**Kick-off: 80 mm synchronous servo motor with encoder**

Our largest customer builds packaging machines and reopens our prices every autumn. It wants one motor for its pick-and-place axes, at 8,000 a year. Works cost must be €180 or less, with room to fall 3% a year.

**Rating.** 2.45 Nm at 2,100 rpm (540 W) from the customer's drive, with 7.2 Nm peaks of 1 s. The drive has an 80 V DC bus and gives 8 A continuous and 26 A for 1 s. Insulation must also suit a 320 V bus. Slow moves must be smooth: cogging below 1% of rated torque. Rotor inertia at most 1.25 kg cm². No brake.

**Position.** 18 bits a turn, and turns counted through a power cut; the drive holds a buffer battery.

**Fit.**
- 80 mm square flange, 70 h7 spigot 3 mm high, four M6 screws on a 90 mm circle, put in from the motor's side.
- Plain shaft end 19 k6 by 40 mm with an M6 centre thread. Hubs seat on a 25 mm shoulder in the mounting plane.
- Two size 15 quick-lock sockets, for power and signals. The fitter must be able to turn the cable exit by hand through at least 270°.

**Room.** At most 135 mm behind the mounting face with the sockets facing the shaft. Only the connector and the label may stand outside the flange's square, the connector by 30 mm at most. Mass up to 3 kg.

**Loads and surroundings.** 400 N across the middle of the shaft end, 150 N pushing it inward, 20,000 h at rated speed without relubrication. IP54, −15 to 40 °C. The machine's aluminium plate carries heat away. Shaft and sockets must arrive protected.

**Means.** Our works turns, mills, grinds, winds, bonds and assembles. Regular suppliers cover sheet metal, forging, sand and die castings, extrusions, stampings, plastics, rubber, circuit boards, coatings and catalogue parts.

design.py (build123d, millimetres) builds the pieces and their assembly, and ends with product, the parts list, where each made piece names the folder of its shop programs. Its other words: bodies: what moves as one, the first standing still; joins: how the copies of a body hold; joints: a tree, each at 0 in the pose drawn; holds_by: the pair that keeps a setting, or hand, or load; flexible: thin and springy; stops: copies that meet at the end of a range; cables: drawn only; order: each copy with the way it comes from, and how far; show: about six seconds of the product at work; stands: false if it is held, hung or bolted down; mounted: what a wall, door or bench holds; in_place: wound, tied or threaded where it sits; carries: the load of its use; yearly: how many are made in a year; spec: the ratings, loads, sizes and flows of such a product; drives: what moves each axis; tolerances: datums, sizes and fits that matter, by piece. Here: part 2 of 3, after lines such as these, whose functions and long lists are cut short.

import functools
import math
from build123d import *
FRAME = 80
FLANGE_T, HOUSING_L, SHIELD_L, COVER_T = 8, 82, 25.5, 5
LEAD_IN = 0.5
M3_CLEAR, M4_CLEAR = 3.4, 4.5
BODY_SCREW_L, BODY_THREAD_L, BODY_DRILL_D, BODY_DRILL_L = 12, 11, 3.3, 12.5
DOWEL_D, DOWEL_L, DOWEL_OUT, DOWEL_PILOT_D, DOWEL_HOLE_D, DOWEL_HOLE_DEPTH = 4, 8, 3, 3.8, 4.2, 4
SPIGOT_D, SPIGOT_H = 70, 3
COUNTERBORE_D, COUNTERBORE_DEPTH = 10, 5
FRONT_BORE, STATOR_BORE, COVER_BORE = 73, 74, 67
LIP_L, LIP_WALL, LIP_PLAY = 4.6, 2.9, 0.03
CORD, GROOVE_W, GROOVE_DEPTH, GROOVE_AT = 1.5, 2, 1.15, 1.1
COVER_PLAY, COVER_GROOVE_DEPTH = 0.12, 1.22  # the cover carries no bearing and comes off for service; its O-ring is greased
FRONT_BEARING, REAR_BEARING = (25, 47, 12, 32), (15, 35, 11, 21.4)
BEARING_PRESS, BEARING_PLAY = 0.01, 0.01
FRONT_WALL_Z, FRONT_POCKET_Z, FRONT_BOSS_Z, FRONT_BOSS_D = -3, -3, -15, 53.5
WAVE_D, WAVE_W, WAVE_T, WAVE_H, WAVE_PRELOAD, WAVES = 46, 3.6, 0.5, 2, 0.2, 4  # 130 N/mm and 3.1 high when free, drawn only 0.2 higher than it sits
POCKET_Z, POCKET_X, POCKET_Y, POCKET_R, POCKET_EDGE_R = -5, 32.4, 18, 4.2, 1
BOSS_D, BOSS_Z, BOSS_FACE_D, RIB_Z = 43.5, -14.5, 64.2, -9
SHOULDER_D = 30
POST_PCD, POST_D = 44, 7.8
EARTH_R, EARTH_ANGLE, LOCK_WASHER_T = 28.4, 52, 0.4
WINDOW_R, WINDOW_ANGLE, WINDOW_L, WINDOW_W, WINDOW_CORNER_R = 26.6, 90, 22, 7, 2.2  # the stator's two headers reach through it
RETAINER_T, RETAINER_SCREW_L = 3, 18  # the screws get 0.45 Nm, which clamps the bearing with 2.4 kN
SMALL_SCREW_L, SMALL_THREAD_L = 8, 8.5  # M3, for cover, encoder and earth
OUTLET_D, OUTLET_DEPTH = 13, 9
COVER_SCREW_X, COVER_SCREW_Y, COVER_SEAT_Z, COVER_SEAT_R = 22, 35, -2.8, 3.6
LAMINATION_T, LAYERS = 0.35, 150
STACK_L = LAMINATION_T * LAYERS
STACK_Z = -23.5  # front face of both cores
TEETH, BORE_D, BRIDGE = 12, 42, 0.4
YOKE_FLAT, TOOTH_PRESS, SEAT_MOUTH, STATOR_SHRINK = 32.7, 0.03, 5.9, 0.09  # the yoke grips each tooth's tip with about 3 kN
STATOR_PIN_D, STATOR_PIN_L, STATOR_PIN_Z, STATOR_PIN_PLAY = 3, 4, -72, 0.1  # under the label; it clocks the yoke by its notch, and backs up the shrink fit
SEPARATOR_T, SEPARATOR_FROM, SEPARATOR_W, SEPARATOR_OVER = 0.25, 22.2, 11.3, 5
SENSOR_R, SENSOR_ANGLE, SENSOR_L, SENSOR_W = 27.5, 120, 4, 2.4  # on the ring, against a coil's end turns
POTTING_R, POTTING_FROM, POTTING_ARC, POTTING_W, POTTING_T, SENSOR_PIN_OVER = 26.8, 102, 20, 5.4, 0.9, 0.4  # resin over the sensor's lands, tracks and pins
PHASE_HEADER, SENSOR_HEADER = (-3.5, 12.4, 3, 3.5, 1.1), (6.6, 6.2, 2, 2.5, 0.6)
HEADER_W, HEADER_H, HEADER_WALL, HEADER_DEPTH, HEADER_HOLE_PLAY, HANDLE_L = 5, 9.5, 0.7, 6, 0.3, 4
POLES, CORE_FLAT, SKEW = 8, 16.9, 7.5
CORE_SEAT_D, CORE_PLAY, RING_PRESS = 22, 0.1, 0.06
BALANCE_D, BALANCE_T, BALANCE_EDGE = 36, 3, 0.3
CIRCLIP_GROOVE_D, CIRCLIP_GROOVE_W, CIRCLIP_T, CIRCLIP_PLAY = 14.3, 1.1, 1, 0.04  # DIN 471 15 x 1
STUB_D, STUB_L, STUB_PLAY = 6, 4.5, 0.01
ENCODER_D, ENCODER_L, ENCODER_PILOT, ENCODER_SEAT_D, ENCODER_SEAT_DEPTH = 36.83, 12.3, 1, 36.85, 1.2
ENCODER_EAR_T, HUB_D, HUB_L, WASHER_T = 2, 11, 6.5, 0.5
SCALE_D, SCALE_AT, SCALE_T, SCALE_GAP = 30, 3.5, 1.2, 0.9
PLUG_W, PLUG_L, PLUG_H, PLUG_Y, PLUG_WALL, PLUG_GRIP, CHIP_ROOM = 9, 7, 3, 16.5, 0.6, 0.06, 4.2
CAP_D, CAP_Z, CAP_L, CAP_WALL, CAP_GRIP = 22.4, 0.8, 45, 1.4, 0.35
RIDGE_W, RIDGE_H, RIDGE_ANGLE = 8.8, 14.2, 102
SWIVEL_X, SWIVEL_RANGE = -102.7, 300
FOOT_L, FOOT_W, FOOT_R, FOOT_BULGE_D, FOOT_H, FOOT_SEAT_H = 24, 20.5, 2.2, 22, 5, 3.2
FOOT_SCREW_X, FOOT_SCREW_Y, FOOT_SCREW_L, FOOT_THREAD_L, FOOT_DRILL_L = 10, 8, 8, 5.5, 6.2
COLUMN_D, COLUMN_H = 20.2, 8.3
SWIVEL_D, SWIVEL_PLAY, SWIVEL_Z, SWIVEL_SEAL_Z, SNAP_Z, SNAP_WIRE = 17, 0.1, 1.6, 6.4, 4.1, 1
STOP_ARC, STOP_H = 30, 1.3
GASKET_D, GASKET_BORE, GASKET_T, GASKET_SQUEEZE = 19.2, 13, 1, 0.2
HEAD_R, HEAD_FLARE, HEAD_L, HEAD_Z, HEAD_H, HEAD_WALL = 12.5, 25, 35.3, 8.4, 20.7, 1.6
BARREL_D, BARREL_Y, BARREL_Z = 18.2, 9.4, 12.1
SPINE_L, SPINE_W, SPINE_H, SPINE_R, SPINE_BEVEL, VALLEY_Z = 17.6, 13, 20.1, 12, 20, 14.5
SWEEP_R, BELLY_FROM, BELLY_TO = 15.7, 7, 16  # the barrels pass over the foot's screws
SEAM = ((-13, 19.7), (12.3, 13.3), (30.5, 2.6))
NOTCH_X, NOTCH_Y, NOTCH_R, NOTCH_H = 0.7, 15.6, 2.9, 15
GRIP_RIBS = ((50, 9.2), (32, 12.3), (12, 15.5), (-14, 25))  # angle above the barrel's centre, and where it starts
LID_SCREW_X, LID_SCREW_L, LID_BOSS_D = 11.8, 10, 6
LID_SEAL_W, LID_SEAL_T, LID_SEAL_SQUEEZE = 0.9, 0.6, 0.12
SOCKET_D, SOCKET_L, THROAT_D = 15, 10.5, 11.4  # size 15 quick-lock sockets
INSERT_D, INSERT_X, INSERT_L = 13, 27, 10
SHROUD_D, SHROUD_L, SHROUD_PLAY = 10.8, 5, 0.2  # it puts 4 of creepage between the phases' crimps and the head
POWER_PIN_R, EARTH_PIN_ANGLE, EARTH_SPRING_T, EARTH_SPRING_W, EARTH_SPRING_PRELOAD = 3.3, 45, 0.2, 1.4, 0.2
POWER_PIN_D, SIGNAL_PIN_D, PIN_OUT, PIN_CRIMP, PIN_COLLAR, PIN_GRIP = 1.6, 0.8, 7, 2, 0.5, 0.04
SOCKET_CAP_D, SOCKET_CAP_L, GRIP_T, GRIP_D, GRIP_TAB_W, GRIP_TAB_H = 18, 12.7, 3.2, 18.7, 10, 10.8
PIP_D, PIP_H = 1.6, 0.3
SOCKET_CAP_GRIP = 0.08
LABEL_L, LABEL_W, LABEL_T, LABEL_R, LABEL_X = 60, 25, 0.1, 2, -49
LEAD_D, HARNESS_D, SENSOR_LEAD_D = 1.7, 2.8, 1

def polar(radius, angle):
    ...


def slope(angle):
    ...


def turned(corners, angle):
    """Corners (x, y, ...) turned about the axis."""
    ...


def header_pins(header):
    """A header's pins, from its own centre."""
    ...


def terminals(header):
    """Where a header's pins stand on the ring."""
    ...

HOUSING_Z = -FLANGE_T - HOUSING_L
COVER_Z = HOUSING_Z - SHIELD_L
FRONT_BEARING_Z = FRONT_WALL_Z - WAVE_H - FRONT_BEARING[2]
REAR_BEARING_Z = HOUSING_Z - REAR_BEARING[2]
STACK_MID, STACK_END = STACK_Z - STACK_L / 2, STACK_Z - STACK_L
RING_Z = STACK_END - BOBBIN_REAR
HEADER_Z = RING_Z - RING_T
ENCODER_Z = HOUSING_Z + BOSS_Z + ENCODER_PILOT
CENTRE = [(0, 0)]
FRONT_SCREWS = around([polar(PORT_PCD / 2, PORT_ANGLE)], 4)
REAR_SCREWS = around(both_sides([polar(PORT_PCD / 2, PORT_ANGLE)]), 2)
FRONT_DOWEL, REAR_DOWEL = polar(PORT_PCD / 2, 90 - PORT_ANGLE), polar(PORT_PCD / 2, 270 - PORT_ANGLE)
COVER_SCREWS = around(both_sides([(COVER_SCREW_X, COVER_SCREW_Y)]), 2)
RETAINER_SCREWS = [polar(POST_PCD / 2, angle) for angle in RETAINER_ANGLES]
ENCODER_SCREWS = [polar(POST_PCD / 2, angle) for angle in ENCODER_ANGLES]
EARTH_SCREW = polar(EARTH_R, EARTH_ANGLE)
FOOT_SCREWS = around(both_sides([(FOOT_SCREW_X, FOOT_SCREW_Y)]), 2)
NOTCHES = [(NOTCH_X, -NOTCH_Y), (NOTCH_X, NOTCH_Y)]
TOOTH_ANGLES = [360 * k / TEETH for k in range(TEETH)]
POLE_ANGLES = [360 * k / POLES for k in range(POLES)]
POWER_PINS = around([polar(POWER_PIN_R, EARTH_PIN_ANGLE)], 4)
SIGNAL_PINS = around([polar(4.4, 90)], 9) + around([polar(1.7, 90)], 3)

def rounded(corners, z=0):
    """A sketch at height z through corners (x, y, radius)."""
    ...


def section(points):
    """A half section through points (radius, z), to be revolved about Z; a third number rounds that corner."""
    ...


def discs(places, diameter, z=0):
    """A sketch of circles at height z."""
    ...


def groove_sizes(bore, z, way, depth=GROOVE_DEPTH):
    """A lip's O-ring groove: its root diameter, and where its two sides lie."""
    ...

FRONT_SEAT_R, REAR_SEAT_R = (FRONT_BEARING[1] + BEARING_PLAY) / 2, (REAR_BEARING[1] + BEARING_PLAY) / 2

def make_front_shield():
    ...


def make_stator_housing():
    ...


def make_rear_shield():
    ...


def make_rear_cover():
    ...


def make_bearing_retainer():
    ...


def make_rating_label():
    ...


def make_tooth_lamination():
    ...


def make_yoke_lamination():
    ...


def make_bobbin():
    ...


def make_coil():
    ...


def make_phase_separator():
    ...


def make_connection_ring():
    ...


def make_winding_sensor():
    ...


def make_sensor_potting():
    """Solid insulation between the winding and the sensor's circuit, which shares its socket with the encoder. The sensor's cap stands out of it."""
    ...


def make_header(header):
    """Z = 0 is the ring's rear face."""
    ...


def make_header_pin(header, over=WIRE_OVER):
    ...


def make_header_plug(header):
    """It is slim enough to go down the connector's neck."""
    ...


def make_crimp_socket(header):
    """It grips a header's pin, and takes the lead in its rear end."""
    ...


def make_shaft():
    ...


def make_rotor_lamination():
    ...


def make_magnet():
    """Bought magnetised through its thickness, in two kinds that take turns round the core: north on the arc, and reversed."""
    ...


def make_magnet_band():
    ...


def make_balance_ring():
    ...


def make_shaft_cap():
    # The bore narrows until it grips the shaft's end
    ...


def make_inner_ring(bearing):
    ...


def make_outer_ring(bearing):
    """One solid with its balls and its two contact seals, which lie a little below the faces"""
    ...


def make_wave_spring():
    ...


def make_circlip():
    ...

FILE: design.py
def make_encoder_scanning_unit():
    """A ring with two ears, closed by the scanning board, which carries the socket."""
    board = -SCALE_AT - SCALE_T - SCALE_GAP
    with BuildPart() as unit:
        Cylinder(ENCODER_D / 2, ENCODER_L, align=(Align.CENTER, Align.CENTER, Align.MAX))
        chamfer(unit.edges().filter_by(GeomType.CIRCLE), 0.3)
        with BuildSketch(Plane.XY.offset(-ENCODER_PILOT)):
            SlotCenterToCenter(POST_PCD, 7)
        extrude(amount=-ENCODER_EAR_T)
        extrude(discs(CENTRE, SCALE_D + 2), amount=board, mode=Mode.SUBTRACT)
        extrude(discs(CENTRE, SCALE_D + 2, -ENCODER_L), amount=CHIP_ROOM, mode=Mode.SUBTRACT)
        with Locations((-8, -6, CHIP_ROOM - ENCODER_L), (8, -6, CHIP_ROOM - ENCODER_L)):
            Box(6, 6, 1, align=(Align.CENTER, Align.CENTER, Align.MAX))
        with Locations((0, PLUG_Y - PLUG_L / 2 - 1, -ENCODER_L)):
            Box(PLUG_W + 2 * PLUG_WALL, PLUG_L - 2, CHIP_ROOM, align=(Align.CENTER, Align.MIN, Align.MIN))
        with Locations((0, PLUG_Y, PLUG_WALL - ENCODER_L)):
            add(make_encoder_plug(PLUG_W - PLUG_GRIP), mode=Mode.SUBTRACT)
        Hole(HUB_D / 2 + 0.5)
        with Locations(*ENCODER_SCREWS):
            Hole(M3_CLEAR / 2)
    return unit.part


def make_encoder_rotor():
    with BuildPart() as rotor:
        revolve(section([(STUB_D / 2 + 0.3, 0), (HUB_D / 2, 0), (HUB_D / 2, -SCALE_AT), (SCALE_D / 2, -SCALE_AT), (SCALE_D / 2, -SCALE_AT - SCALE_T),
                         (HUB_D / 2, -SCALE_AT - SCALE_T), (HUB_D / 2, -HUB_L), (M3_CLEAR / 2, -HUB_L), (M3_CLEAR / 2, -STUB_L - 0.3),
                         (STUB_D / 2, -STUB_L - 0.3), (STUB_D / 2, -0.3)]), Axis.Z)
    return rotor.part


def make_encoder_plug(width=PLUG_W):
    with BuildPart() as plug:
        Box(width, PLUG_L, PLUG_H, align=(Align.CENTER, Align.CENTER, Align.MIN))
        chamfer(plug.edges().filter_by(Axis.Y).group_by(Axis.Z)[0], 0.6)
    return plug.part


def make_earth_lug():
    with BuildPart() as lug:
        with BuildSketch():
            Circle(3)
            Rectangle(3, 8.5, align=(Align.CENTER, Align.MIN))
            Circle(1.6, mode=Mode.SUBTRACT)
        extrude(amount=-WASHER_T)
        with Locations((0, 6.5, -1.5)):
            Cylinder(1.4, 4, rotation=(90, 0, 0))
    return lug.part


def make_cap_screw(thread, length):
    """ISO 4762."""
    head, key = {3: (5.5, 2.5), 4: (7, 3)}[thread]
    with BuildPart() as screw:
        Cylinder(head / 2, thread, align=(Align.CENTER, Align.CENTER, Align.MIN))
        Cylinder(thread / 2, length, align=(Align.CENTER, Align.CENTER, Align.MAX))
        ends = screw.edges().filter_by(GeomType.CIRCLE).sort_by(Axis.Z)
        chamfer([ends[0], ends[-1]], 0.1 * thread)
        with BuildSketch(Plane.XY.offset(thread)):
            RegularPolygon(key / 2, 6, major_radius=False)
        extrude(amount=-0.55 * thread, mode=Mode.SUBTRACT)
    return screw.part


def six_lobes(size, z):
    """A hexalobular socket, size across its points."""
    with BuildSketch(Plane.XY.offset(z)) as socket:
        Circle(size / 2)
        with PolarLocations(0.54 * size, 6):
            Circle(0.18 * size, mode=Mode.SUBTRACT)
    return socket.sketch


def make_foot_screw():
    """ISO 14580 M2.5."""
    with BuildPart() as screw:
        Cylinder(4.5 / 2, 1.85, align=(Align.CENTER, Align.CENTER, Align.MIN))
        fillet(screw.edges().sort_by(Axis.Z)[-1], 0.6)
        Cylinder(2.5 / 2, FOOT_SCREW_L, align=(Align.CENTER, Align.CENTER, Align.MAX))
        extrude(six_lobes(2.4, 1.85), amount=-1, mode=Mode.SUBTRACT)
    return screw.part


def make_lid_screw():
    """Countersunk M3 with a hexalobular socket."""
    with BuildPart() as screw:
        revolve(section([(0, 0), (6.72 / 2, 0), (1.5, -1.86), (1.5, -LID_SCREW_L), (0, -LID_SCREW_L)]), Axis.Z)
        extrude(six_lobes(2.8, 0), amount=-1.3, mode=Mode.SUBTRACT)
    return screw.part


def make_washer():
    with BuildPart() as washer:
        extrude(discs(CENTRE, 7), amount=WASHER_T)
        Hole(1.6)
    return washer.part


def make_lock_washer():
    """DIN 6798 A, pressed flat."""
    with BuildPart() as washer:
        with BuildSketch():
            Circle(3)
            with PolarLocations(3, 9):
                Rectangle(1.4, 0.3, mode=Mode.SUBTRACT)
        extrude(amount=LOCK_WASHER_T)
        Hole(1.6)
    return washer.part


def make_dowel(diameter, length):
    with BuildPart() as dowel:
        extrude(discs(CENTRE, diameter), amount=length)
        chamfer(dowel.edges().filter_by(GeomType.CIRCLE), 0.1 * diameter)
    return dowel.part


def make_o_ring(bore, depth=GROOVE_DEPTH):
    """For a lip that enters this bore: it is stretched into its groove, and squeezed as much by the root as by the bore."""
    with BuildPart() as ring:
        Torus((bore - depth) / 2, CORD / 2)
    return ring.part


# ---------------------------------------------------------------- connector

def swivel_stop(angle, outside, z):
    """One of the two lugs that keep the head from twisting its leads off."""
    with BuildPart() as lug:
        with BuildSketch(Plane.XZ.rotated((0, 0, angle - STOP_ARC / 2))):
            with Locations((OUTLET_D / 2 + 0.2, z)):
                Rectangle(outside - OUTLET_D / 2 - 0.2, STOP_H, align=Align.MIN)
        revolve(axis=Axis.Z, revolution_arc=STOP_ARC)
    return lug.part


def make_connector_base():
    with BuildPart() as base:
        with BuildSketch():
            RectangleRounded(FOOT_L, FOOT_W, FOOT_R)
            Circle(FOOT_BULGE_D / 2)
        extrude(amount=FOOT_H)
        with BuildSketch(Plane.XY.offset(FOOT_SEAT_H)):
            with Locations(*[(x + math.copysign(2.5, x), y + math.copysign(2.5, y)) for x, y in FOOT_SCREWS]):
                RectangleRounded(10, 10, 2.5)
        extrude(amount=FOOT_H, mode=Mode.SUBTRACT)
        extrude(discs(CENTRE, COLUMN_D), amount=COLUMN_H)
        with Locations(*FOOT_SCREWS):
            Hole(2.7 / 2)
        # Gasket recess, swivel bore, snap ring groove and stop
        bore, recess = SWIVEL_D / 2, GASKET_T - GASKET_SQUEEZE
        revolve(section([(0, 0), (GASKET_D / 2 + 0.3, 0), (GASKET_D / 2 + 0.3, recess), (OUTLET_D / 2, recess), (OUTLET_D / 2, SWIVEL_Z), (bore, SWIVEL_Z),
                         (bore, SNAP_Z - SNAP_WIRE / 2), (bore + SNAP_WIRE, SNAP_Z - SNAP_WIRE / 2), (bore + SNAP_WIRE, SNAP_Z + SNAP_WIRE / 2), (bore, SNAP_Z + SNAP_WIRE / 2),
                         (bore, COLUMN_H - LEAD_IN), (bore + LEAD_IN, COLUMN_H), (0, COLUMN_H)]), Axis.Z, mode=Mode.SUBTRACT)
        add(swivel_stop(180, bore + 0.3, SWIVEL_Z))
    return base.part


def head_form(wall=0):
    """The head's outside, or with a wall the room inside it: a round back that flares into two barrels."""
    back, side = HEAD_R - wall, BARREL_Y + BARREL_D / 2
    touch = polar(back, 90 + HEAD_FLARE)
    flare = (touch[0] + (side - touch[1]) / slope(HEAD_FLARE), side)
    front, floor = (SPINE_L + 2 * HEAD_WALL - wall, HEAD_Z + wall) if wall else (HEAD_L, 0)
    with BuildPart() as head:
        with BuildSketch(Plane.YZ.offset(-HEAD_R)):
            with Locations((-BARREL_Y, BARREL_Z), (BARREL_Y, BARREL_Z)):
                Circle(BARREL_D / 2 - wall)
            with Locations((0, HEAD_Z - 2)):
                Rectangle(2 * BARREL_Y, SPINE_H - HEAD_Z + 2 - wall, align=(Align.CENTER, Align.MIN))
        extrude(amount=HEAD_R + HEAD_L)
        with BuildSketch(Plane.XY.offset(floor)):
            with BuildLine():
                ThreePointArc(touch, (-back, 0), (touch[0], -touch[1]))
                Polyline(touch, (flare[0] + 1, flare[1] + slope(HEAD_FLARE)), (front, side + 1), (front, -side - 1),
                         (flare[0] + 1, -flare[1] - slope(HEAD_FLARE)), (touch[0], -touch[1]))
            make_face()
        extrude(amount=HEAD_H - wall - floor, dir=(0, 0, 1), mode=Mode.INTERSECT)
    return head.part


def barrels(x, diameter):
    """Both barrels' circles at x."""
    with BuildSketch(Plane.YZ.offset(x)) as sketch:
        with Locations((-BARREL_Y, BARREL_Z), (BARREL_Y, BARREL_Z)):
            Circle(diameter / 2)
    return sketch.sketch


def head_valley():
    """The valley between the barrels, ahead of the spine."""
    with BuildPart() as valley:
        with BuildSketch(Plane.XY.offset(VALLEY_Z)):
            with Locations((SPINE_L - SPINE_R, 0)):
                Rectangle(HEAD_L, SPINE_W - 0.2, align=(Align.MIN, Align.CENTER))
        extrude(amount=HEAD_H - VALLEY_Z)
        nose = discs([(SPINE_L - SPINE_R, 0)], 2 * (SPINE_R + (SPINE_H - VALLEY_Z) * slope(SPINE_BEVEL)), VALLEY_Z)
        extrude(nose, amount=HEAD_H - VALLEY_Z, taper=SPINE_BEVEL, mode=Mode.SUBTRACT)
        extrude(barrels(0, BARREL_D), amount=2 * HEAD_L, mode=Mode.SUBTRACT)
    return valley.part


def under_seam(depth=0):
    """All that lies under the seam between body and lid, or this much deeper."""
    seam = [(x, z - depth) for x, z in SEAM]
    with BuildPart() as block:
        with BuildSketch(Plane.XZ):
            with BuildLine():
                ThreePointArc(*seam)
                Polyline(seam[-1], (seam[-1][0], 0), (seam[0][0], 0), seam[0])
            make_face()
        extrude(amount=FRAME / 2, both=True)
    return block.part


@functools.cache
def head_room(grown=0):
    """The room for the leads, open to the seam at the back and parted by the lid screw's boss. Its wall goes round the two notches"""
    wall, throat = HEAD_WALL - grown, LID_SCREW_X + 3.5 - grown
    with BuildPart() as room:
        extrude(discs(CENTRE, 2 * (HEAD_R - wall), HEAD_Z + wall), amount=HEAD_H)
        add(under_seam(), mode=Mode.INTERSECT)
        add(head_form(wall))
        with BuildSketch():
            with Locations((LID_SCREW_X, 0)):
                Circle(LID_BOSS_D / 2 - grown)
            with Locations((LID_SCREW_X + grown, 0)):
                Polygon((0, 0), (5, -SPINE_W / 2), (HEAD_L, -SPINE_W / 2), (HEAD_L, SPINE_W / 2), (5, SPINE_W / 2), align=None)
            with Locations(*NOTCHES):
                Circle(NOTCH_R + wall)
        extrude(amount=HEAD_H, mode=Mode.SUBTRACT)
        extrude(barrels(throat, THROAT_D + 2 * grown), amount=INSERT_X - throat)
    return room.part


def lid_seal_ring(depth):
    """A strip round the leads' room, from the seam to this depth under it."""
    with BuildPart() as ring:
        add(head_room(LID_SEAL_W))
        add(under_seam(), mode=Mode.INTERSECT)
        add(under_seam(depth), mode=Mode.SUBTRACT)
    return ring.part


@functools.cache
def head_shell():
    """Body and lid of the connector, before they are parted at their seam."""
    with BuildPart() as head:
        add(head_form())
        with Locations((0, 0, SPINE_H)):
            Box(2 * HEAD_L, SPINE_W, 2, align=(Align.CENTER, Align.CENTER, Align.MIN), mode=Mode.SUBTRACT)
        add(head_valley(), mode=Mode.SUBTRACT)
        with BuildSketch(Plane.XZ):
            Polygon((-HEAD_R, 0), (BELLY_TO, 0), (BELLY_TO, BARREL_Z - BARREL_D / 2 - 0.2), (BELLY_FROM, HEAD_Z), (-HEAD_R, HEAD_Z), align=None)
        extrude(amount=FRAME / 2, both=True, mode=Mode.SUBTRACT)
        extrude(discs(CENTRE, 2 * SWEEP_R), amount=FOOT_H + LEAD_IN, mode=Mode.SUBTRACT)
        extrude(discs(CENTRE, COLUMN_D + 1), amount=HEAD_Z, mode=Mode.SUBTRACT)
        extrude(discs(NOTCHES, 2 * NOTCH_R), amount=NOTCH_H, mode=Mode.SUBTRACT)
        extrude(barrels(HEAD_L, SOCKET_D), amount=SOCKET_L)
        add(head_room(), mode=Mode.SUBTRACT)
        extrude(barrels(INSERT_X, INSERT_D), amount=HEAD_L, mode=Mode.SUBTRACT)
    return head.part


def make_connector_body():
    neck, root = (SWIVEL_D - SWIVEL_PLAY) / 2, SWIVEL_D / 2 - GROOVE_DEPTH
    with BuildPart() as body:
        add(head_shell())
        add(under_seam(), mode=Mode.INTERSECT)
        add(lid_seal_ring(LID_SEAL_T - LID_SEAL_SQUEEZE), mode=Mode.SUBTRACT)
        # The hollow neck carries the snap ring's groove, the seal's groove and the stop
        end = SWIVEL_Z + STOP_H + 0.1
        revolve(section([(0, end), (neck - 0.4, end), (neck, end + 0.4), (neck, SNAP_Z - SNAP_WIRE / 2), (neck - SNAP_WIRE / 2, SNAP_Z - SNAP_WIRE / 2),
                         (neck - SNAP_WIRE / 2, SNAP_Z + SNAP_WIRE / 2), (neck, SNAP_Z + SNAP_WIRE / 2), (neck, SWIVEL_SEAL_Z - GROOVE_W / 2),
                         (root, SWIVEL_SEAL_Z - GROOVE_W / 2), (root, SWIVEL_SEAL_Z + GROOVE_W / 2), (neck, SWIVEL_SEAL_Z + GROOVE_W / 2), (neck, HEAD_Z), (0, HEAD_Z)]), Axis.Z)
        add(swivel_stop(0, neck - 0.6, end - STOP_H))
        extrude(discs(CENTRE, OUTLET_D), amount=HEAD_Z + HEAD_WALL, mode=Mode.SUBTRACT)
        extrude(discs([(LID_SCREW_X, 0)], 3, SPINE_H), amount=-LID_SCREW_L - 1, mode=Mode.SUBTRACT)
    return body.part


def make_lid_seal():
    with BuildPart() as seal:
        add(lid_seal_ring(LID_SEAL_T))
        add(head_room(), mode=Mode.SUBTRACT)
    return seal.part


def make_connector_lid():
    with BuildPart() as lid:
        add(head_shell())
        add(under_seam(), mode=Mode.SUBTRACT)
        for angle, x in GRIP_RIBS:
            y, z = polar(BARREL_D / 2 - 0.05, angle)
            with BuildSketch(Plane.YZ.offset(x)):
                with Locations((BARREL_Y + y, BARREL_Z + z), (-BARREL_Y - y, BARREL_Z + z)):
                    Circle(0.3)
            extrude(amount=HEAD_L - 0.5 - x)
        extrude(discs([(HEAD_L - 2.8, -BARREL_Y), (HEAD_L - 2.8, BARREL_Y)], 3.8, HEAD_H), amount=-0.15, mode=Mode.SUBTRACT)
        with Locations((LID_SCREW_X, 0, SPINE_H)):
            CounterSinkHole(3.2 / 2, 7.4 / 2, counter_sink_angle=90)
    return lid.part


def make_insert(pins, diameter):
    with BuildPart() as insert:
        extrude(discs(CENTRE, INSERT_D), amount=INSERT_L)
        extrude(discs(pins, diameter - PIN_GRIP), amount=INSERT_L, mode=Mode.SUBTRACT)
        # The key that sets the plug's way round
        with Locations((0, -INSERT_D / 2 + 0.7, INSERT_L)):
            Box(1.4, 1, PIN_OUT, align=(Align.CENTER, Align.CENTER, Align.MIN))
    return insert.part


def make_power_insert():
    """A shroud covers the crimps; it is open at the earth contact, for the spring."""
    crimp = POWER_PIN_D + PIN_COLLAR
    with BuildPart() as insert:
        add(make_insert(POWER_PINS, POWER_PIN_D))
        with BuildSketch():
            Circle(SHROUD_D / 2)
            with Locations(*POWER_PINS[1:]):
                Circle((crimp + SHROUD_PLAY) / 2, mode=Mode.SUBTRACT)
            SlotCenterPoint(polar(SHROUD_D / 2, EARTH_PIN_ANGLE), POWER_PINS[0], crimp + 2 * EARTH_SPRING_T + SHROUD_PLAY, mode=Mode.SUBTRACT)
        extrude(amount=-SHROUD_L)
    return insert.part


def make_earth_spring():
    """A sleeve on the earth contact's crimp, with a bowed tongue that bears on the lid's throat and so earths the head."""
    bore = (POWER_PIN_D + PIN_COLLAR - PIN_GRIP) / 2
    foot, crest = bore + EARTH_SPRING_T, THROAT_D / 2 - POWER_PIN_R + EARTH_SPRING_PRELOAD
    bow = [(foot, -PIN_CRIMP / 2), (foot, -PIN_CRIMP), (crest, -0.75 * SHROUD_L), (crest, -0.85 * SHROUD_L), ((foot + crest) / 2, -SHROUD_L)]
    with BuildPart() as spring:
        extrude(discs(CENTRE, 2 * foot), amount=-PIN_CRIMP)
        extrude(section([*bow, *[(x - EARTH_SPRING_T, z) for x, z in reversed(bow)]]), amount=EARTH_SPRING_W / 2, both=True)
        Hole(bore)
    return spring.part


def make_contact(diameter):
    with BuildPart() as contact:
        extrude(discs(CENTRE, diameter + PIN_COLLAR), amount=-PIN_CRIMP)
        extrude(discs(CENTRE, diameter), amount=INSERT_L)
        extrude(discs(CENTRE, 0.65 * diameter, INSERT_L), amount=PIN_OUT)
    return contact.part


def make_snap_ring():
    with BuildPart() as ring:
        with BuildSketch(Plane.XZ):
            with Locations(((SWIVEL_D - SWIVEL_PLAY) / 2, 0)):
                Circle(SNAP_WIRE / 2)
        revolve(axis=Axis.Z, revolution_arc=330)
    return ring.part


def make_connector_gasket():
    with BuildPart() as gasket:
        extrude(discs(CENTRE, GASKET_D), amount=GASKET_T)
        Hole(GASKET_BORE / 2)
    return gasket.part


def make_socket_cap():
    with BuildPart() as cap:
        extrude(discs(CENTRE, SOCKET_CAP_D), amount=SOCKET_CAP_L - GRIP_T)
        with BuildSketch(Plane.XY.offset(SOCKET_CAP_L - GRIP_T)):
            Circle(GRIP_D / 2)
            shoulder = polar(GRIP_D / 2, 25)
            add(rounded([(shoulder[0], shoulder[1], 0), (GRIP_TAB_W / 2, GRIP_TAB_H, 2), (-GRIP_TAB_W / 2, GRIP_TAB_H, 2), (-shoulder[0], shoulder[1], 0)]))
        extrude(amount=GRIP_T)
        fillet(cap.faces().sort_by(Axis.Z)[-1].edges(), 0.4)
        with Locations((0, GRIP_TAB_H, SOCKET_CAP_L - 0.4 * GRIP_T)):
            Cylinder(PIP_D / 2, 2 * PIP_H, rotation=(90, 0, 0))
        extrude(discs(CENTRE, SOCKET_D - SOCKET_CAP_GRIP), amount=SOCKET_CAP_L - 1.5, mode=Mode.SUBTRACT)
    return cap.part


# ---------------------------------------------------------------- assembly

def on_axis(z, at=(0, 0), turn=0, flip=False):
    """The place of a piece at station z, turned about the motor's axis; flipped, its Z points to the rear."""
    return Plane((z, 0, FRAME / 2), x_dir=(0, 1, 0), z_dir=(1, 0, 0)).location * Rot(0, 0, turn) * Pos(*at) * Rot(180 * flip, 0, 0)


def on_top(x=0, y=0, z=0):
    """The place of a piece of the connector."""
    return Location((SWIVEL_X + x, y, FRAME + z))


def in_barrel(side, x, at=(0, 0)):
    return on_axis(SWIVEL_X + x, (side * BARREL_Y + at[0], FRAME / 2 + BARREL_Z + at[1]))


def on_ring(header, at=(0, 0)):
    return on_axis(HEADER_Z, (WINDOW_R + at[0], header[0] + at[1]), WINDOW_ANGLE)


if __name__ == "__main__":
    tooth_lamination, yoke_lamination, rotor_lamination = make_tooth_lamination(), make_yoke_lamination(), make_rotor_lamination()
    bobbin, coil, separator, magnet, balance_ring = make_bobbin(), make_coil(), make_phase_separator(), make_magnet(), make_balance_ring()
    body_screw, small_screw, long_screw, foot_screw = make_cap_screw(4, BODY_SCREW_L), make_cap_screw(3, SMALL_SCREW_L), make_cap_screw(3, RETAINER_SCREW_L), make_foot_screw()
    dowel, socket_cap, power_contact, signal_contact = make_dowel(DOWEL_D, DOWEL_L), make_socket_cap(), make_contact(POWER_PIN_D), make_contact(SIGNAL_PIN_D)
    phase_pin, sensor_pin = make_header_pin(PHASE_HEADER), make_header_pin(SENSOR_HEADER, SENSOR_PIN_OVER)
    phase_socket, sensor_socket = make_crimp_socket(PHASE_HEADER), make_crimp_socket(SENSOR_HEADER)
    layers = [STACK_Z - (k + 1) * LAMINATION_T for k in range(LAYERS)]
    seal_at, key_angle = GROOVE_AT + GROOVE_W / 2, 90
    rows = ((STACK_MID + STACK_L / 4, key_angle + SKEW / 2), (STACK_MID - STACK_L / 4, key_angle - SKEW / 2))
    assembly = Compound(children=[
        on_axis(0) * make_front_shield(),  # Front shield-1
        on_axis(HOUSING_Z) * make_stator_housing(),  # Stator housing-1
        on_axis(HOUSING_Z) * make_rear_shield(),  # Rear shield-1
        on_axis(COVER_Z) * make_rear_cover(),  # Rear cover-1
        Location((LABEL_X, FRAME / 2, FRAME / 2), (-90, 0, 0)) * make_rating_label(),  # Rating label-1
        *[on_axis(-COUNTERBORE_DEPTH, at) * body_screw for at in FRONT_SCREWS],  # Front screw, thread lock
        *[on_axis(HOUSING_Z + POCKET_Z, at, flip=True) * body_screw for at in REAR_SCREWS],  # Rear screw, thread lock
        *[on_axis(COVER_Z + COVER_SEAT_Z, at, flip=True) * small_screw for at in COVER_SCREWS],  # Cover screw, thread lock
        *[on_axis(z, at) * dowel for z, at in ((-FLANGE_T + DOWEL_OUT - DOWEL_L, FRONT_DOWEL), (HOUSING_Z - DOWEL_OUT, REAR_DOWEL))],  # Dowel
        Location((STATOR_PIN_Z, FRAME / 2, FRAME / 2), (90, 0, 0)) * make_dowel(STATOR_PIN_D, STATOR_PIN_L),  # Stator pin-1
        on_axis(-FLANGE_T - seal_at) * make_o_ring(FRONT_BORE),  # Front O-ring-1
        on_axis(HOUSING_Z + seal_at) * make_o_ring(STATOR_BORE),  # Rear O-ring-1
        on_axis(COVER_Z + seal_at) * make_o_ring(COVER_BORE, COVER_GROOVE_DEPTH),  # Cover O-ring-1
        *[on_axis(z) * tooth_lamination for z in layers],  # Stator tooth lamination
        *[on_axis(z) * yoke_lamination for z in layers],  # Stator yoke lamination
        *[on_axis(STACK_MID, turn=angle) * bobbin for angle in TOOTH_ANGLES],  # Bobbin
        *[on_axis(STACK_MID, turn=angle) * coil for angle in TOOTH_ANGLES],  # Stator coil
        *[on_axis(STACK_MID, (SEPARATOR_FROM + SEPARATOR_W / 2, SEPARATOR_T / 2), angle + 180 / TEETH) * Rot(90, 0, 0) * separator for angle in TOOTH_ANGLES],  # Phase separator
        on_axis(HEADER_Z) * make_connection_ring(),  # Connection ring-1
        on_axis(RING_Z, (SENSOR_R, 0), SENSOR_ANGLE) * make_winding_sensor(),  # Winding sensor-1
        on_axis(RING_Z) * make_sensor_potting(),  # Sensor potting-1

        on_ring(PHASE_HEADER) * make_header(PHASE_HEADER),  # Phase header-1
        on_ring(SENSOR_HEADER) * make_header(SENSOR_HEADER),  # Sensor header-1
        on_ring(PHASE_HEADER) * make_header_plug(PHASE_HEADER),  # Phase plug-1
        on_ring(SENSOR_HEADER) * make_header_plug(SENSOR_HEADER),  # Sensor plug-1
        *[on_ring(PHASE_HEADER, at) * phase_pin for at in header_pins(PHASE_HEADER)],  # Phase pin
        *[on_ring(SENSOR_HEADER, at) * sensor_pin for at in header_pins(SENSOR_HEADER)],  # Sensor pin
        *[on_ring(PHASE_HEADER, at) * phase_socket for at in header_pins(PHASE_HEADER)],  # Phase crimp contact
        *[on_ring(SENSOR_HEADER, at) * sensor_socket for at in header_pins(SENSOR_HEADER)],  # Sensor crimp contact
        on_axis(0, turn=key_angle) * make_shaft(),  # Shaft-1
        *[on_axis(z, turn=rows[0][1]) * rotor_lamination for z in layers[:LAYERS // 2]],  # Rotor lamination
        *[on_axis(z + LAMINATION_T, turn=rows[1][1], flip=True) * rotor_lamination for z in layers[LAYERS // 2:]],  # Rotor lamination
        *[on_axis(z, turn=first + angle) * magnet for z, first in rows for angle in POLE_ANGLES[::2]],  # Rotor magnet
        *[on_axis(z, turn=first + angle) * magnet for z, first in rows for angle in POLE_ANGLES[1::2]],  # Reversed rotor magnet
        on_axis(STACK_MID) * make_magnet_band(),  # Magnet band-1
        *[on_axis(z) * balance_ring for z in (STACK_Z, STACK_END - BALANCE_T)],  # Balance ring
        on_axis(FRONT_BEARING_Z) * make_inner_ring(FRONT_BEARING),  # Front bearing inner ring-1
        on_axis(FRONT_BEARING_Z) * make_outer_ring(FRONT_BEARING),  # Front bearing outer ring-1
        on_axis(FRONT_WALL_Z, flip=True) * make_wave_spring(),  # Wave spring-1
        on_axis(REAR_BEARING_Z) * make_inner_ring(REAR_BEARING),  # Rear bearing inner ring-1
        on_axis(REAR_BEARING_Z) * make_outer_ring(REAR_BEARING),  # Rear bearing outer ring-1
        on_axis(REAR_BEARING_Z - CIRCLIP_T) * make_circlip(),  # Circlip-1
        on_axis(HOUSING_Z) * make_bearing_retainer(),  # Bearing retainer-1
        *[on_axis(HOUSING_Z + BOSS_Z, at, flip=True) * long_screw for at in RETAINER_SCREWS],  # Retainer screw, thread lock
        on_axis(ENCODER_Z) * make_encoder_scanning_unit(),  # Encoder scanning unit-1
        on_axis(ENCODER_Z) * make_encoder_rotor(),  # Encoder rotor-1
        on_axis(ENCODER_Z - ENCODER_L + PLUG_WALL, (0, PLUG_Y)) * make_encoder_plug(),  # Encoder plug-1
        on_axis(ENCODER_Z - HUB_L - WASHER_T) * make_washer(),  # Washer-1
        on_axis(ENCODER_Z - HUB_L - WASHER_T, flip=True) * small_screw,  # Encoder screw, thread lock-1
        *[on_axis(HOUSING_Z + BOSS_Z - ENCODER_EAR_T, at, flip=True) * small_screw for at in ENCODER_SCREWS],  # Encoder screw, thread lock
        on_axis(HOUSING_Z + BOSS_Z, (EARTH_R, 0), EARTH_ANGLE) * make_earth_lug(),  # Earth lug-1
        on_axis(HOUSING_Z + BOSS_Z - WASHER_T, EARTH_SCREW, flip=True) * make_lock_washer(),  # Earth lock washer-1
        on_axis(HOUSING_Z + BOSS_Z - WASHER_T - LOCK_WASHER_T, EARTH_SCREW, flip=True) * small_screw,  # Earth screw-1
        on_top() * make_connector_gasket(),  # Connector gasket-1
        on_top() * make_connector_base(),  # Connector base-1
        *[on_top(x, y, FOOT_SEAT_H) * foot_screw for x, y in FOOT_SCREWS],  # Foot screw
        on_top(z=SNAP_Z) * make_snap_ring(),  # Snap ring-1
        on_top(z=SWIVEL_SEAL_Z) * make_o_ring(SWIVEL_D),  # Swivel O-ring-1
        on_top() * make_connector_body(),  # Connector body-1
        on_top() * make_lid_seal(),  # Lid seal-1
        on_top() * make_connector_lid(),  # Connector lid-1
        on_top(LID_SCREW_X, 0, SPINE_H - (7.4 - 6.72) / 2) * make_lid_screw(),  # Lid screw-1
        in_barrel(1, INSERT_X) * make_power_insert(),  # Power insert-1
        in_barrel(-1, INSERT_X) * make_insert(SIGNAL_PINS, SIGNAL_PIN_D),  # Signal insert-1
        *[in_barrel(1, INSERT_X, at) * power_contact for at in POWER_PINS],  # Power contact
        in_barrel(1, INSERT_X, POWER_PINS[0]) * Rot(0, 0, EARTH_PIN_ANGLE) * make_earth_spring(),  # Earth spring-1
        *[in_barrel(-1, INSERT_X, at) * signal_contact for at in SIGNAL_PINS],  # Signal contact
        *[in_barrel(side, HEAD_L) * socket_cap for side in (1, -1)],  # Socket cap
        on_axis(CAP_Z, turn=RIDGE_ANGLE) * make_shaft_cap(),  # Shaft cap-1
    ])


def copies(name, count):
    return [f"{name}-{k + 1}" for k in range(count)]


def bonded(stack):
    """Laminations carry a bonding varnish, and are baked into a stack."""
    return [[a, b, "glue"] for a, b in zip(stack, stack[1:])]


def put(names, way, travel):
    return {"put": [names] if isinstance(names, str) else names, "from": way, "travel": travel}


def stacked(stack, way, travel):
    return [put(name, way, travel) for name in stack]


def point(z, at):
    """A place on the motor, in the product's frame."""
    return [z, at[0], FRAME / 2 + at[1]]


def in_head(x, y, z):
    return [SWIVEL_X + x, y, FRAME + z]


def from_plug(at):
    """Where a lead leaves its plug on the ring."""
    return ["frame", point(HEADER_Z - HEADER_H - HANDLE_L, at), REAR]


def to_contact(neck, bend, side, pin):
    """A lead's way up the connector's neck, past the lid screw's boss, to its contact."""
    at = side * BARREL_Y + pin[0], BARREL_Z + pin[1]
    return [["frame", in_head(*neck, -3), UP], ["connector", in_head(*neck, 7), UP], ["connector", in_head(*bend), [1, 0.6 * side, 0]],
            ["connector", in_head(INSERT_X - SHROUD_L - 1, *at), FRONT], ["connector", in_head(INSERT_X - PIN_CRIMP, *at), FRONT]]


def round_at(diameter, z):
    """A point on a turned face."""
    return [diameter / 2, 0, z]


def lip_limits(bore, z, way, size, play=LIP_PLAY, depth=GROOVE_DEPTH):
    """The limits of a lip and of its O-ring groove."""
    root, near, far = groove_sizes(bore, z, way, depth)
    return [{"at": round_at(bore - play, (z + near) / 2), "size": size}, {"at": round_at(root, (near + far) / 2), "size": "h9"}]


FRONT, REAR, UP = [1, 0, 0], [-1, 0, 0], [0, 0, 1]
TOOTH_STACK, YOKE_STACK, ROTOR_STACK = (copies(name, LAYERS) for name in ("Stator tooth lamination", "Stator yoke lamination", "Rotor lamination"))
BOBBINS, COILS, SEPARATORS = (copies(name, TEETH) for name in ("Bobbin", "Stator coil", "Phase separator"))
MAGNETS = [name for pair in zip(copies("Rotor magnet", POLES), copies("Reversed rotor magnet", POLES)) for name in pair]
CONTACTS = {"Power": copies("Power contact", len(POWER_PINS)), "Signal": copies("Signal contact", len(SIGNAL_PINS))}
PINS, CRIMPS = ({kind: copies(f"{kind} {name}", header[2]) for kind, header in (("Phase", PHASE_HEADER), ("Sensor", SENSOR_HEADER))} for name in ("pin", "crimp contact"))
JOURNALS = [round_at(bore + BEARING_PRESS, z + width / 2) for (bore, _, width, _), z in ((FRONT_BEARING, FRONT_BEARING_Z), (REAR_BEARING, REAR_BEARING_Z))]
CONNECTOR = "swivel twin receptacle, size 15, power 630 V 14 A and 12 signal poles"
ENCODER = "inductive multi-turn encoder, 18 bit, battery-buffered, 3.6 to 14 V, 37 mm"
PHASE_RATING, SENSOR_RATING = "3 poles, 3.5 pitch, 500 V, 15 A, 30 A peak, 150 C", "2 poles, 2.5 pitch, 250 V, 3 A, 150 C"
MAGNET = "NdFeB magnet N48SH, loaf 12.8 x 3.5 x 26"
BLACK = "#1c1c1f paint"

product = {
    "name": "Synchronous servo motor, 80 mm flange",
    "yearly": 8000,
    "pieces": {
        "Front shield": {"folder": "front_shield", "material": "aluminium A380", "finish": BLACK},
        "Stator housing": {"folder": "stator_housing", "material": "aluminium 6061-T6", "finish": BLACK},
        "Rear shield": {"folder": "rear_shield", "material": "aluminium A380", "finish": BLACK},
        "Rear cover": {"folder": "rear_cover", "material": "aluminium A380", "finish": BLACK},
        "Rating label": {"folder": "rating_label", "material": "PET", "finish": "#d5d7d4 plastic"},
        "Stator tooth lamination": {"folder": "tooth_lamination", "material": "electrical steel M270-35A", "finish": "steel"},
        "Stator yoke lamination": {"folder": "yoke_lamination", "material": "electrical steel M270-35A", "finish": "steel"},
        "Bobbin": {"folder": "bobbin", "material": "PPS-GF40", "finish": "#e6dfc8 plastic"},
        "Stator coil": {"folder": "coil", "material": "copper", "finish": "copper", "flexible": True},
        "Phase separator": {"folder": "phase_separator", "material": "PET", "finish": "white plastic"},  # the film has aramid paper on both faces (NMN, class F)
        "Connection ring": {"folder": "connection_ring", "material": "FR4", "finish": "green plastic"},
        "Shaft": {"folder": "shaft", "material": "steel C45", "finish": "steel"},
        "Rotor lamination": {"folder": "rotor_lamination", "material": "electrical steel M270-35A", "finish": "steel"},
        "Balance ring": {"folder": "balance_ring", "material": "aluminium 6061-T6", "finish": "aluminium"},
        "Bearing retainer": {"folder": "bearing_retainer", "material": "structural steel S355", "finish": "zinc steel"},
        "Connector gasket": {"folder": "connector_gasket", "material": "rubber FKM", "finish": "black rubber"},
        "Shaft cap": {"folder": "shaft_cap", "material": "LDPE", "finish": "#262628 plastic", "flexible": True},
        "Rotor magnet": {"bought": f"{MAGNET}, north on the arc", "material": "NdFeB", "finish": "nickel", "grams": 7.9},
        "Reversed rotor magnet": {"bought": f"{MAGNET}, south on the arc, marked", "material": "NdFeB", "finish": "nickel", "grams": 7.9},
        "Magnet band": {"bought": "glass-fibre banding tape 0.2 mm, class H", "material": "glass fibre", "finish": "#c9b877 plastic", "grams": 2.5},
        # Both bearings are the 2RS kind, sealed on both sides and greased for life
        "Front bearing inner ring": {"bought": "BEARING 6005", "grams": 24},
        "Front bearing outer ring": {"bought": "BEARING 6005", "grams": 56},
        "Rear bearing inner ring": {"bought": "BEARING 6202", "grams": 12},
        "Rear bearing outer ring": {"bought": "BEARING 6202", "grams": 33},
        "Wave spring": {"bought": "wave spring washer 46 x 38.8 x 0.5, 4 waves, 3.1 mm free, 143 N at 2 mm", "material": "spring steel", "finish": "blackened steel", "flexible": True, "grams": 1.9},
        "Circlip": {"bought": "circlip DIN 471 15x1", "material": "spring steel", "finish": "blackened steel", "flexible": True, "grams": 0.7},
        "Encoder scanning unit": {"bought": ENCODER, "material": "aluminium", "finish": "aluminium", "grams": 16},
        "Encoder rotor": {"bought": ENCODER, "material": "aluminium", "finish": "green plastic", "grams": 4},
        "Encoder plug": {"bought": "keyed board plug, 15 poles, on the encoder harness", "material": "PA6", "finish": "white plastic", "grams": 0.5},
        "Winding sensor": {"bought": "temperature sensor Pt1000, surface-mount, in an insulating cap, 2.5 kV", "material": "ceramic", "finish": "#a8432f plastic", "grams": 0.05},
        "Sensor potting": {"bought": "epoxy glob-top resin, class F, 20 kV/mm", "material": "epoxy resin", "finish": "black plastic", "grams": 0.1},
        "Phase header": {"bought": f"keyed board header, {PHASE_RATING}", "material": "PPS-GF40", "finish": "black plastic", "grams": 0.6},
        "Phase plug": {"bought": f"keyed crimp plug, {PHASE_RATING}", "material": "PPS-GF40", "finish": "#e6dfc8 plastic", "grams": 0.6},
        "Sensor header": {"bought": f"keyed board header, {SENSOR_RATING}", "material": "PPS-GF40", "finish": "black plastic", "grams": 0.3},
        "Sensor plug": {"bought": f"keyed crimp plug, {SENSOR_RATING}", "material": "PPS-GF40", "finish": "#e6dfc8 plastic", "grams": 0.3},
        "Phase pin": {"bought": f"keyed board header, {PHASE_RATING}", "material": "brass", "finish": "tin", "grams": 0.08},
        "Sensor pin": {"bought": f"keyed board header, {SENSOR_RATING}", "material": "brass", "finish": "tin", "grams": 0.03},
        "Phase crimp contact": {"bought": f"keyed crimp plug, {PHASE_RATING}", "material": "phosphor bronze", "finish": "tin", "grams": 0.17},
        "Sensor crimp contact": {"bought": f"keyed crimp plug, {SENSOR_RATING}", "material": "phosphor bronze", "finish": "tin", "grams": 0.1},
        "Earth lug": {"bought": "ring terminal M3, 1 mm2", "material": "copper", "finish": "tin", "grams": 0.4},
        "Connector base": {"bought": CONNECTOR, "material": "zinc", "finish": "nickel", "grams": 9},
        "Connector body": {"bought": CONNECTOR, "material": "zinc", "finish": "nickel", "grams": 26,
                           "threads": [{"male": False, "d": 3, "pitch": 0.5, "from": [LID_SCREW_X, 0, SEAM[1][1]], "to": [LID_SCREW_X, 0, SPINE_H - LID_SCREW_L - 1]}]},
        "Connector lid": {"bought": CONNECTOR, "material": "zinc", "finish": "nickel", "grams": 43},
        "Lid seal": {"bought": CONNECTOR, "material": "rubber FKM", "finish": "black rubber", "grams": 0.15},
        "Earth spring": {"bought": "earthing spring for a 1 mm crimp pin", "material": "phosphor bronze", "finish": "tin", "flexible": True, "grams": 0.04},
        "Snap ring": {"bought": "round wire snap ring DIN 7993, 1 mm wire", "material": "spring steel", "finish": "steel", "flexible": True, "grams": 0.3},
        "Power insert": {"bought": CONNECTOR, "material": "PA6", "finish": "orange plastic", "grams": 2},
        "Signal insert": {"bought": CONNECTOR, "material": "PA6", "finish": "green plastic", "grams": 1.7},
        "Power contact": {"bought": "crimp pin 1 mm, 14 A, gold plated", "material": "brass", "finish": "gold", "grams": 0.25},
        "Signal contact": {"bought": "crimp pin 0.5 mm, 3 A, gold plated", "material": "brass", "finish": "gold", "grams": 0.06},
        "Socket cap": {"bought": "dust cap for a size 15 receptacle", "material": "LDPE", "finish": "black plastic", "grams": 1.3},
        "Front screw, thread lock": {"bought": "ISO4762 M4x12", "finish": "blackened steel"},
        "Rear screw, thread lock": {"bought": "ISO4762 M4x12", "finish": "blackened steel"},
        "Cover screw, thread lock": {"bought": "ISO4762 M3x8", "finish": "zinc steel"},
        "Encoder screw, thread lock": {"bought": "ISO4762 M3x8", "finish": "zinc steel"},
        "Earth screw": {"bought": "ISO4762 M3x8", "finish": "zinc steel"},
        "Retainer screw, thread lock": {"bought": "ISO4762 M3x18", "finish": "zinc steel"},
        "Lid screw": {"bought": "ISO10642 M3x10", "finish": "zinc steel"},  # it comes with the connector, and has a hexalobular socket
        "Foot screw": {"bought": "hexalobular cheese head screw ISO 14580 M2.5x8", "material": "steel", "finish": "zinc steel", "grams": 0.5,
                       "threads": [{"male": True, "d": 2.5, "pitch": 0.45, "from": [0, 0, 0], "to": [0, 0, -FOOT_SCREW_L]}]},
        "Washer": {"bought": "ISO7089 M3"},
        "Earth lock washer": {"bought": "serrated lock washer DIN 6798 A M3", "material": "spring steel", "finish": "zinc steel", "grams": 0.06},
        "Dowel": {"bought": "ISO2338 4x8"},
        "Stator pin": {"bought": "ISO2338 3x4"},
        "Front O-ring": {"bought": "ORING 70x1.5", "material": "rubber FKM"},
        "Rear O-ring": {"bought": "ORING 71x1.5", "material": "rubber FKM"},
        "Cover O-ring": {"bought": "ORING 64x1.5", "material": "rubber FKM"},
        "Swivel O-ring": {"bought": "ORING 14x1.5", "material": "rubber FKM"},
    },
    "bodies": {
        "frame": ["Stator housing-1"],
        "rotor": ["Shaft-1", *ROTOR_STACK, *MAGNETS, "Magnet band-1", *copies("Balance ring", 2), "Front bearing inner ring-1", "Rear bearing inner ring-1",
                  "Circlip-1", "Encoder rotor-1", "Washer-1", "Encoder screw, thread lock-1", "Shaft cap-1"],
        "connector": ["Connector body-1", "Connector lid-1", "Lid seal-1", "Lid screw-1", "Swivel O-ring-1", "Power insert-1", "Signal insert-1", "Earth spring-1",
                      *CONTACTS["Power"], *CONTACTS["Signal"], *copies("Socket cap", 2)],
    },
    "joins": [
        *bonded(TOOTH_STACK), *bonded(YOKE_STACK), *bonded(ROTOR_STACK),
        *[[TOOTH_STACK[k], YOKE_STACK[k], "press"] for k in (0, -1)],
        *[[YOKE_STACK[k], "Stator housing-1", "press"] for k in (0, -1)],
        *[[ROTOR_STACK[k], "Shaft-1", "glue"] for k in (0, LAYERS // 2 - 1, LAYERS // 2, -1)],
        *[[name, bobbin, "glue"] for names in (COILS, SEPARATORS) for name, bobbin in zip(names, BOBBINS)],
        *[[name, "Connection ring-1", "solder"] for name in (*COILS, *PINS["Phase"], *PINS["Sensor"], "Winding sensor-1")],
        ["Sensor potting-1", "Connection ring-1", "glue"],
        *[[name, "Shaft-1", "press"] for name in (*copies("Balance ring", 2), "Front bearing inner ring-1", "Rear bearing inner ring-1", "Shaft cap-1")],
        *[[name, "Magnet band-1", "glue"] for name in MAGNETS],
        ["Snap ring-1", "Connector base-1", "snap"],
        ["Circlip-1", "Shaft-1", "snap"],
        *[[name, "Stator housing-1", "press"] for name in (*copies("Dowel", 2), "Stator pin-1")],  # m6 in H7, drawn size on size
        ["Earth spring-1", "Power contact-1", "press"],
        *[[f"{kind} plug-1", f"{kind} header-1", "press"] for kind in PINS],
        ["Encoder plug-1", "Encoder scanning unit-1", "press"],
        *[[name, f"{kind} insert-1", "press"] for kind, names in CONTACTS.items() for name in names],
        *[[name, "Connector lid-1", "press"] for name in copies("Socket cap", 2)],
        ["Rating label-1", "Stator housing-1", "glue"],
    ],
    "joints": [
        {"name": "shaft", "type": "hinge", "on": "frame", "moves": "rotor", "at": point(0, (0, 0)), "axis": FRONT},
        {"name": "swivel", "type": "hinge", "on": "frame", "moves": "connector", "at": in_head(0, 0, SNAP_Z), "axis": UP,
         "range": [-SWIVEL_RANGE / 2, SWIVEL_RANGE / 2], "holds_by": ["Swivel O-ring-1", "Connector base-1"]},
    ],
    "stops": [{"joint": "swivel", "at": way * SWIVEL_RANGE / 2, "between": ["Connector body-1", "Connector base-1"]} for way in (-1, 1)],
    # All twelve coils drive all sixteen magnets, and the speed is the rated one: on a 320 V bus it runs to 6600 rpm
    "drives": [{"joint": "shaft", "by": ["Stator coil-1", "Rotor magnet-1"], "rated": 2.45, "peak": 7.2, "speed": 2100 * 6, "brake": False}],
    # Supply, all from the servo drive in its cabinet, which also holds the fuses, the stop circuit (safe torque off) and the buffer battery:
    #          power contacts 2 to 4, leads of 1 mm2, phase plug and header, connection ring, four coils in series a phase
    #          (0.5 ohm between two terminals), star point on the ring
    #   earth: power contact 1, its spring to the head, lead of 1 mm2, lug on bare metal of the rear shield
    #   encoder: 5 V, 80 mA and 3.6 V, 12 uA from the battery, clock and data pairs; signal contacts 1 to 8, harness, plug on the scanning unit
    #   winding sensor: 1 mA from the drive, which trips at 135 C; signal contacts 10 and 11, two leads, sensor plug and header, connection ring
    # Each lead is cut 25 longer than drawn, for plugging in and for the swivel, and the spare lies in the encoder room
    # The cores of the harness part behind the signal insert, each to its contact
    "cables": [
        *[{"d": LEAD_D, "finish": f"{colour} plastic", "through": [from_plug(terminal), *to_contact(neck, bend, 1, pin)]}
          for colour, terminal, neck, bend, pin in zip(("blue", "brown", "black"), terminals(PHASE_HEADER), ((0.6, 4.4), (1.2, 2.2), (1.2, 0)),
                                                       ((9, 9, 12.6), (9, 6.6, 12.6), (8.5, 5.2, 15.2)), (POWER_PINS[3], POWER_PINS[2], POWER_PINS[1]))],
        {"d": LEAD_D, "finish": "#9bbf30 plastic",
         "through": [["frame", point(HOUSING_Z + BOSS_Z - 1.5, turned([(EARTH_R, 8.5)], EARTH_ANGLE)[0]), [0, *polar(1, EARTH_ANGLE + 90)]],
                     *to_contact((-2, 3.6), (8, 8.5, 15.6), 1, POWER_PINS[0])]},
        {"d": HARNESS_D, "finish": "grey plastic",
         "through": [["frame", point(ENCODER_Z - ENCODER_L + PLUG_WALL + PLUG_H / 2, (0, PLUG_Y + PLUG_L / 2)), UP], ["frame", in_head(-3.4, -2.2, -4), UP],
                     ["connector", in_head(-3.4, -2.2, 4), UP], ["connector", in_head(6.5, -6.8, 15.6), [1, -0.4, 0]],
                     ["connector", in_head(INSERT_X - PIN_CRIMP, -BARREL_Y, BARREL_Z + 1), FRONT]]},
        *[{"d": SENSOR_LEAD_D, "finish": "white plastic", "through": [from_plug(terminal), *to_contact(neck, bend, -1, pin)]}
          for terminal, neck, bend, pin in zip(terminals(SENSOR_HEADER), ((1.2, -3), (0.8, -4.4)), ((9, -7.2, 12.6), (9, -8.8, 12.2)), SIGNAL_PINS[9:])],
    ],
    "order": [
        *[{"group": f"wound bobbin {k + 1}", "steps": [{"put": [BOBBINS[k]]}, {"put": [COILS[k]], "in_place": "wound"}]} for k in range(TEETH)],
        {"group": "yoke", "steps": stacked(YOKE_STACK, REAR, 5)},  # then it is baked, and ground on its rim
        {"group": "ring", "steps": [{"put": ["Connection ring-1"]}, put("Winding sensor-1", FRONT, 5), *[put([f"{kind} header-1", *PINS[kind]], REAR, 5) for kind in PINS],
                                    {"put": ["Sensor potting-1"], "in_place": "poured"}]},  # once sensor and headers are soldered
        {"group": "stator", "steps": [
            *stacked(TOOTH_STACK, REAR, 5),
            *[put(f"@wound bobbin {k + 1}", [0, *polar(1, angle)], 20) for k, angle in enumerate(TOOTH_ANGLES)],
            *[put(SEPARATORS[k], [0, *polar(1, angle + 180 / TEETH)], 20) for k, angle in enumerate(TOOTH_ANGLES)],
            put("@yoke", FRONT, 70),  # at 180 C, when it clears the teeth's tips by 0.05
            put("@ring", REAR, 10)]},  # a quarter turn from the yoke's notch; then the stator is soldered, dipped in varnish with its headers capped, and baked
        {"group": "rotor", "steps": [
            {"put": ["Shaft-1"]},
            put("Balance ring-1", REAR, 95),
            *stacked(ROTOR_STACK, REAR, 95),  # each half stack is baked aside and goes on whole
            put("Balance ring-2", REAR, 45),
            *[put(name, [0, *polar(1, 90 + SKEW * (0.5 - k // POLES) + POLE_ANGLES[k % POLES])], 10) for k, name in enumerate(MAGNETS)],
            {"put": ["Magnet band-1"], "in_place": "wound"},
            # Once the rotor is cured and balanced, a sleeve presses the inner ring home, with the shaft's rear shoulder on the anvil
            put(["Front bearing outer ring-1", "Front bearing inner ring-1"], FRONT, 65)]},
        {"group": "rear end", "steps": [
            {"put": ["Rear shield-1"]},
            put("Rear O-ring-1", FRONT, 10),
            put(["Rear bearing outer ring-1", "Rear bearing inner ring-1"], FRONT, 25),
            put("Bearing retainer-1", FRONT, 15),
            put(copies("Retainer screw, thread lock", 3), REAR, 35)]},
        {"group": "front end", "steps": [{"put": ["Front shield-1"]}, put("Front O-ring-1", REAR, 15), put("Wave spring-1", REAR, 20)]},
        {"group": "cover", "steps": [{"put": ["Rear cover-1"]}, put("Cover O-ring-1", FRONT, 10)]},
        # The connector is wired and closed on the bench, with its plugs and the earth lug hanging from its neck
        {"group": "earth pin", "steps": [{"put": ["Power contact-1"]}, put("Earth spring-1", REAR, 8)]},
        {"group": "power pins", "steps": [{"put": ["Power insert-1"]}, put(CONTACTS["Power"][1:], REAR, 25), put("@earth pin", REAR, 25)]},
        {"group": "signal pins", "steps": [{"put": ["Signal insert-1"]}, put(CONTACTS["Signal"], REAR, 25)]},
        {"group": "lid", "steps": [{"put": ["Connector lid-1"]}, *stacked(["@power pins", "@signal pins"], FRONT, 30)]},
        {"group": "head", "steps": [{"put": ["Connector body-1"]}, put("Swivel O-ring-1", [0, 0, -1], 10), put("Lid seal-1", UP, 20), put("@lid", UP, 25),
                                    put("Lid screw-1", UP, 15)]},
        {"put": ["Stator housing-1"]},
        put("Dowel-1", FRONT, 10),
        put("Dowel-2", REAR, 10),
        put("Stator pin-1", [0, 1, 0], 10),
        put("@stator", REAR, 80),  # the housing is at 160 C
        put("@rear end", REAR, 25),
        put(copies("Rear screw, thread lock", 4), REAR, 35),
        # A fixture holds the shaft by its two centres against the magnets' pull until the front shield, which waits on its front quill, is screwed on.
        # It presses the shaft into the rear bearing, whose inner ring stands on a tubular anvil in the encoder room, so that the balls take no load
        put("@rotor", FRONT, 115),
        put("@front end", FRONT, 65),
        put(copies("Front screw, thread lock", 4), FRONT, 25),
        put("Circlip-1", REAR, 30),
        put(["Encoder rotor-1", "Encoder scanning unit-1"], REAR, 25),
        put("Washer-1", REAR, 15),
        put(copies("Encoder screw, thread lock", 3), REAR, 20),
        put("Connector gasket-1", UP, 10),
        put("Connector base-1", UP, 10),
        put(copies("Foot screw", 4), UP, 20),
        put("Snap ring-1", UP, 10),
        put("@head", UP, 15),
        *[put([f"{kind} plug-1", *CRIMPS[kind]], REAR, 30) for kind in CRIMPS],
        put("Earth lug-1", REAR, 20),
        put("Earth lock washer-1", REAR, 20),
        put("Earth screw-1", REAR, 25),
        {"put": ["Encoder plug-1"], "path": [[0, 0, PLUG_L], [-10, 0, 0]]},
        put("@cover", REAR, 15),
        put(copies("Cover screw, thread lock", 4), REAR, 15),
        put("Rating label-1", [0, 1, 0], 10),
        *stacked(copies("Socket cap", 2), FRONT, 15),
        put("Shaft cap-1", FRONT, 45),
    ],
    "show": [
        {"move": {"swivel": -90}, "seconds": 1},
        {"move": {"shaft": 1080}, "seconds": 2},
        {"move": {"shaft": 990}, "seconds": 0.5},
        {"move": {"shaft": 0}, "seconds": 1.5},
        {"move": {"swivel": 90}, "seconds": 1},
        {"move": {"swivel": 0}, "seconds": 0.6},
    ],
    "tolerances": {
        # The spigot is h7 and the bearing seats are H7; each lip is turned in one holding with its bearing seat
        "Front shield": {"datums": [[FRAME / 2 - 1, 0, -FLANGE_T], round_at(FRONT_BORE - LIP_PLAY, -FLANGE_T - GROOVE_AT / 2)],
                         "features": [*lip_limits(FRONT_BORE, -FLANGE_T, -1, "h6"),
                                      {"at": round_at(SPIGOT_D, SPIGOT_H / 2), "size": "h7", "position": 0.04, "ra": 1.6},
                                      {"at": [FRONT_SEAT_R, 0, FRONT_BEARING_Z + FRONT_BEARING[2] / 2], "size": [-0.01, 0.015], "position": 0.02, "ra": 0.8},
                                      {"at": round_at(WAVE_D - WAVE_W, FRONT_WALL_Z), "place": 0.05}]},
        # The bearing's shoulder and the face under the encoder's ears set the encoder's gap, with the shaft's two rear shoulders
        "Rear shield": {"datums": [[FRAME / 2 - 1, 0, 0], round_at(STATOR_BORE - LIP_PLAY, GROOVE_AT / 2)],
                        "features": [*lip_limits(STATOR_BORE, 0, 1, "h6"),
                                     {"at": [REAR_SEAT_R, 0, -REAR_BEARING[2] / 2], "size": [-0.01, 0.015], "position": 0.02, "ra": 0.8},
                                     {"at": round_at(SHOULDER_D + 2, -REAR_BEARING[2]), "place": 0.05},
                                     {"at": round_at(ENCODER_SEAT_D + 2, BOSS_Z), "place": 0.05},
                                     {"at": [0, -ENCODER_SEAT_D / 2, BOSS_Z + ENCODER_SEAT_DEPTH / 2], "size": "H7", "position": 0.06},
                                     {"at": round_at(COVER_BORE, LIP_L / 2 - SHIELD_L), "size": "H8"}]},
        "Rear cover": {"datums": [[FRAME / 2 - 2, 0, 0], round_at(COVER_BORE - COVER_PLAY, GROOVE_AT / 2)],
                       "features": lip_limits(COVER_BORE, 0, 1, "h8", COVER_PLAY, COVER_GROOVE_DEPTH)},
        # The bands of bore and yoke keep the stator tight up to a housing of 125 C, and the length keeps the wave spring's preload
        "Stator housing": {"general": "ISO 2768-mK", "datums": [[FRAME / 2 - 1, 0, 0], round_at(STATOR_BORE, HOUSING_L / 2)],
                           "features": [{"at": round_at(STATOR_BORE, HOUSING_L / 2), "size": [-0.022, 0], "ra": 1.6},
                                        {"at": round_at(FRONT_BORE, HOUSING_L - LIP_L), "size": [-0.022, 0], "position": 0.03, "ra": 1.6},
                                        {"at": [FRAME / 2 - 1, 0, HOUSING_L], "place": 0.05}]},
        # The yoke's rim is ground after bonding, true with its tooth seats
        "Stator yoke lamination": {"datums": [[0, STATOR_BORE / 2 - 1, 0]],
                                   "features": [{"at": [0, (STATOR_BORE + STATOR_SHRINK) / 2, LAMINATION_T / 2], "size": [0, 0.02]}]},
        "Balance ring": {"general": "ISO 2768-mK", "datums": [[BALANCE_D / 2 - 2, 0, 0], round_at(CORE_SEAT_D, BALANCE_T / 2)],
                         "features": [{"at": round_at(CORE_SEAT_D, BALANCE_T / 2), "size": "H6"}]},
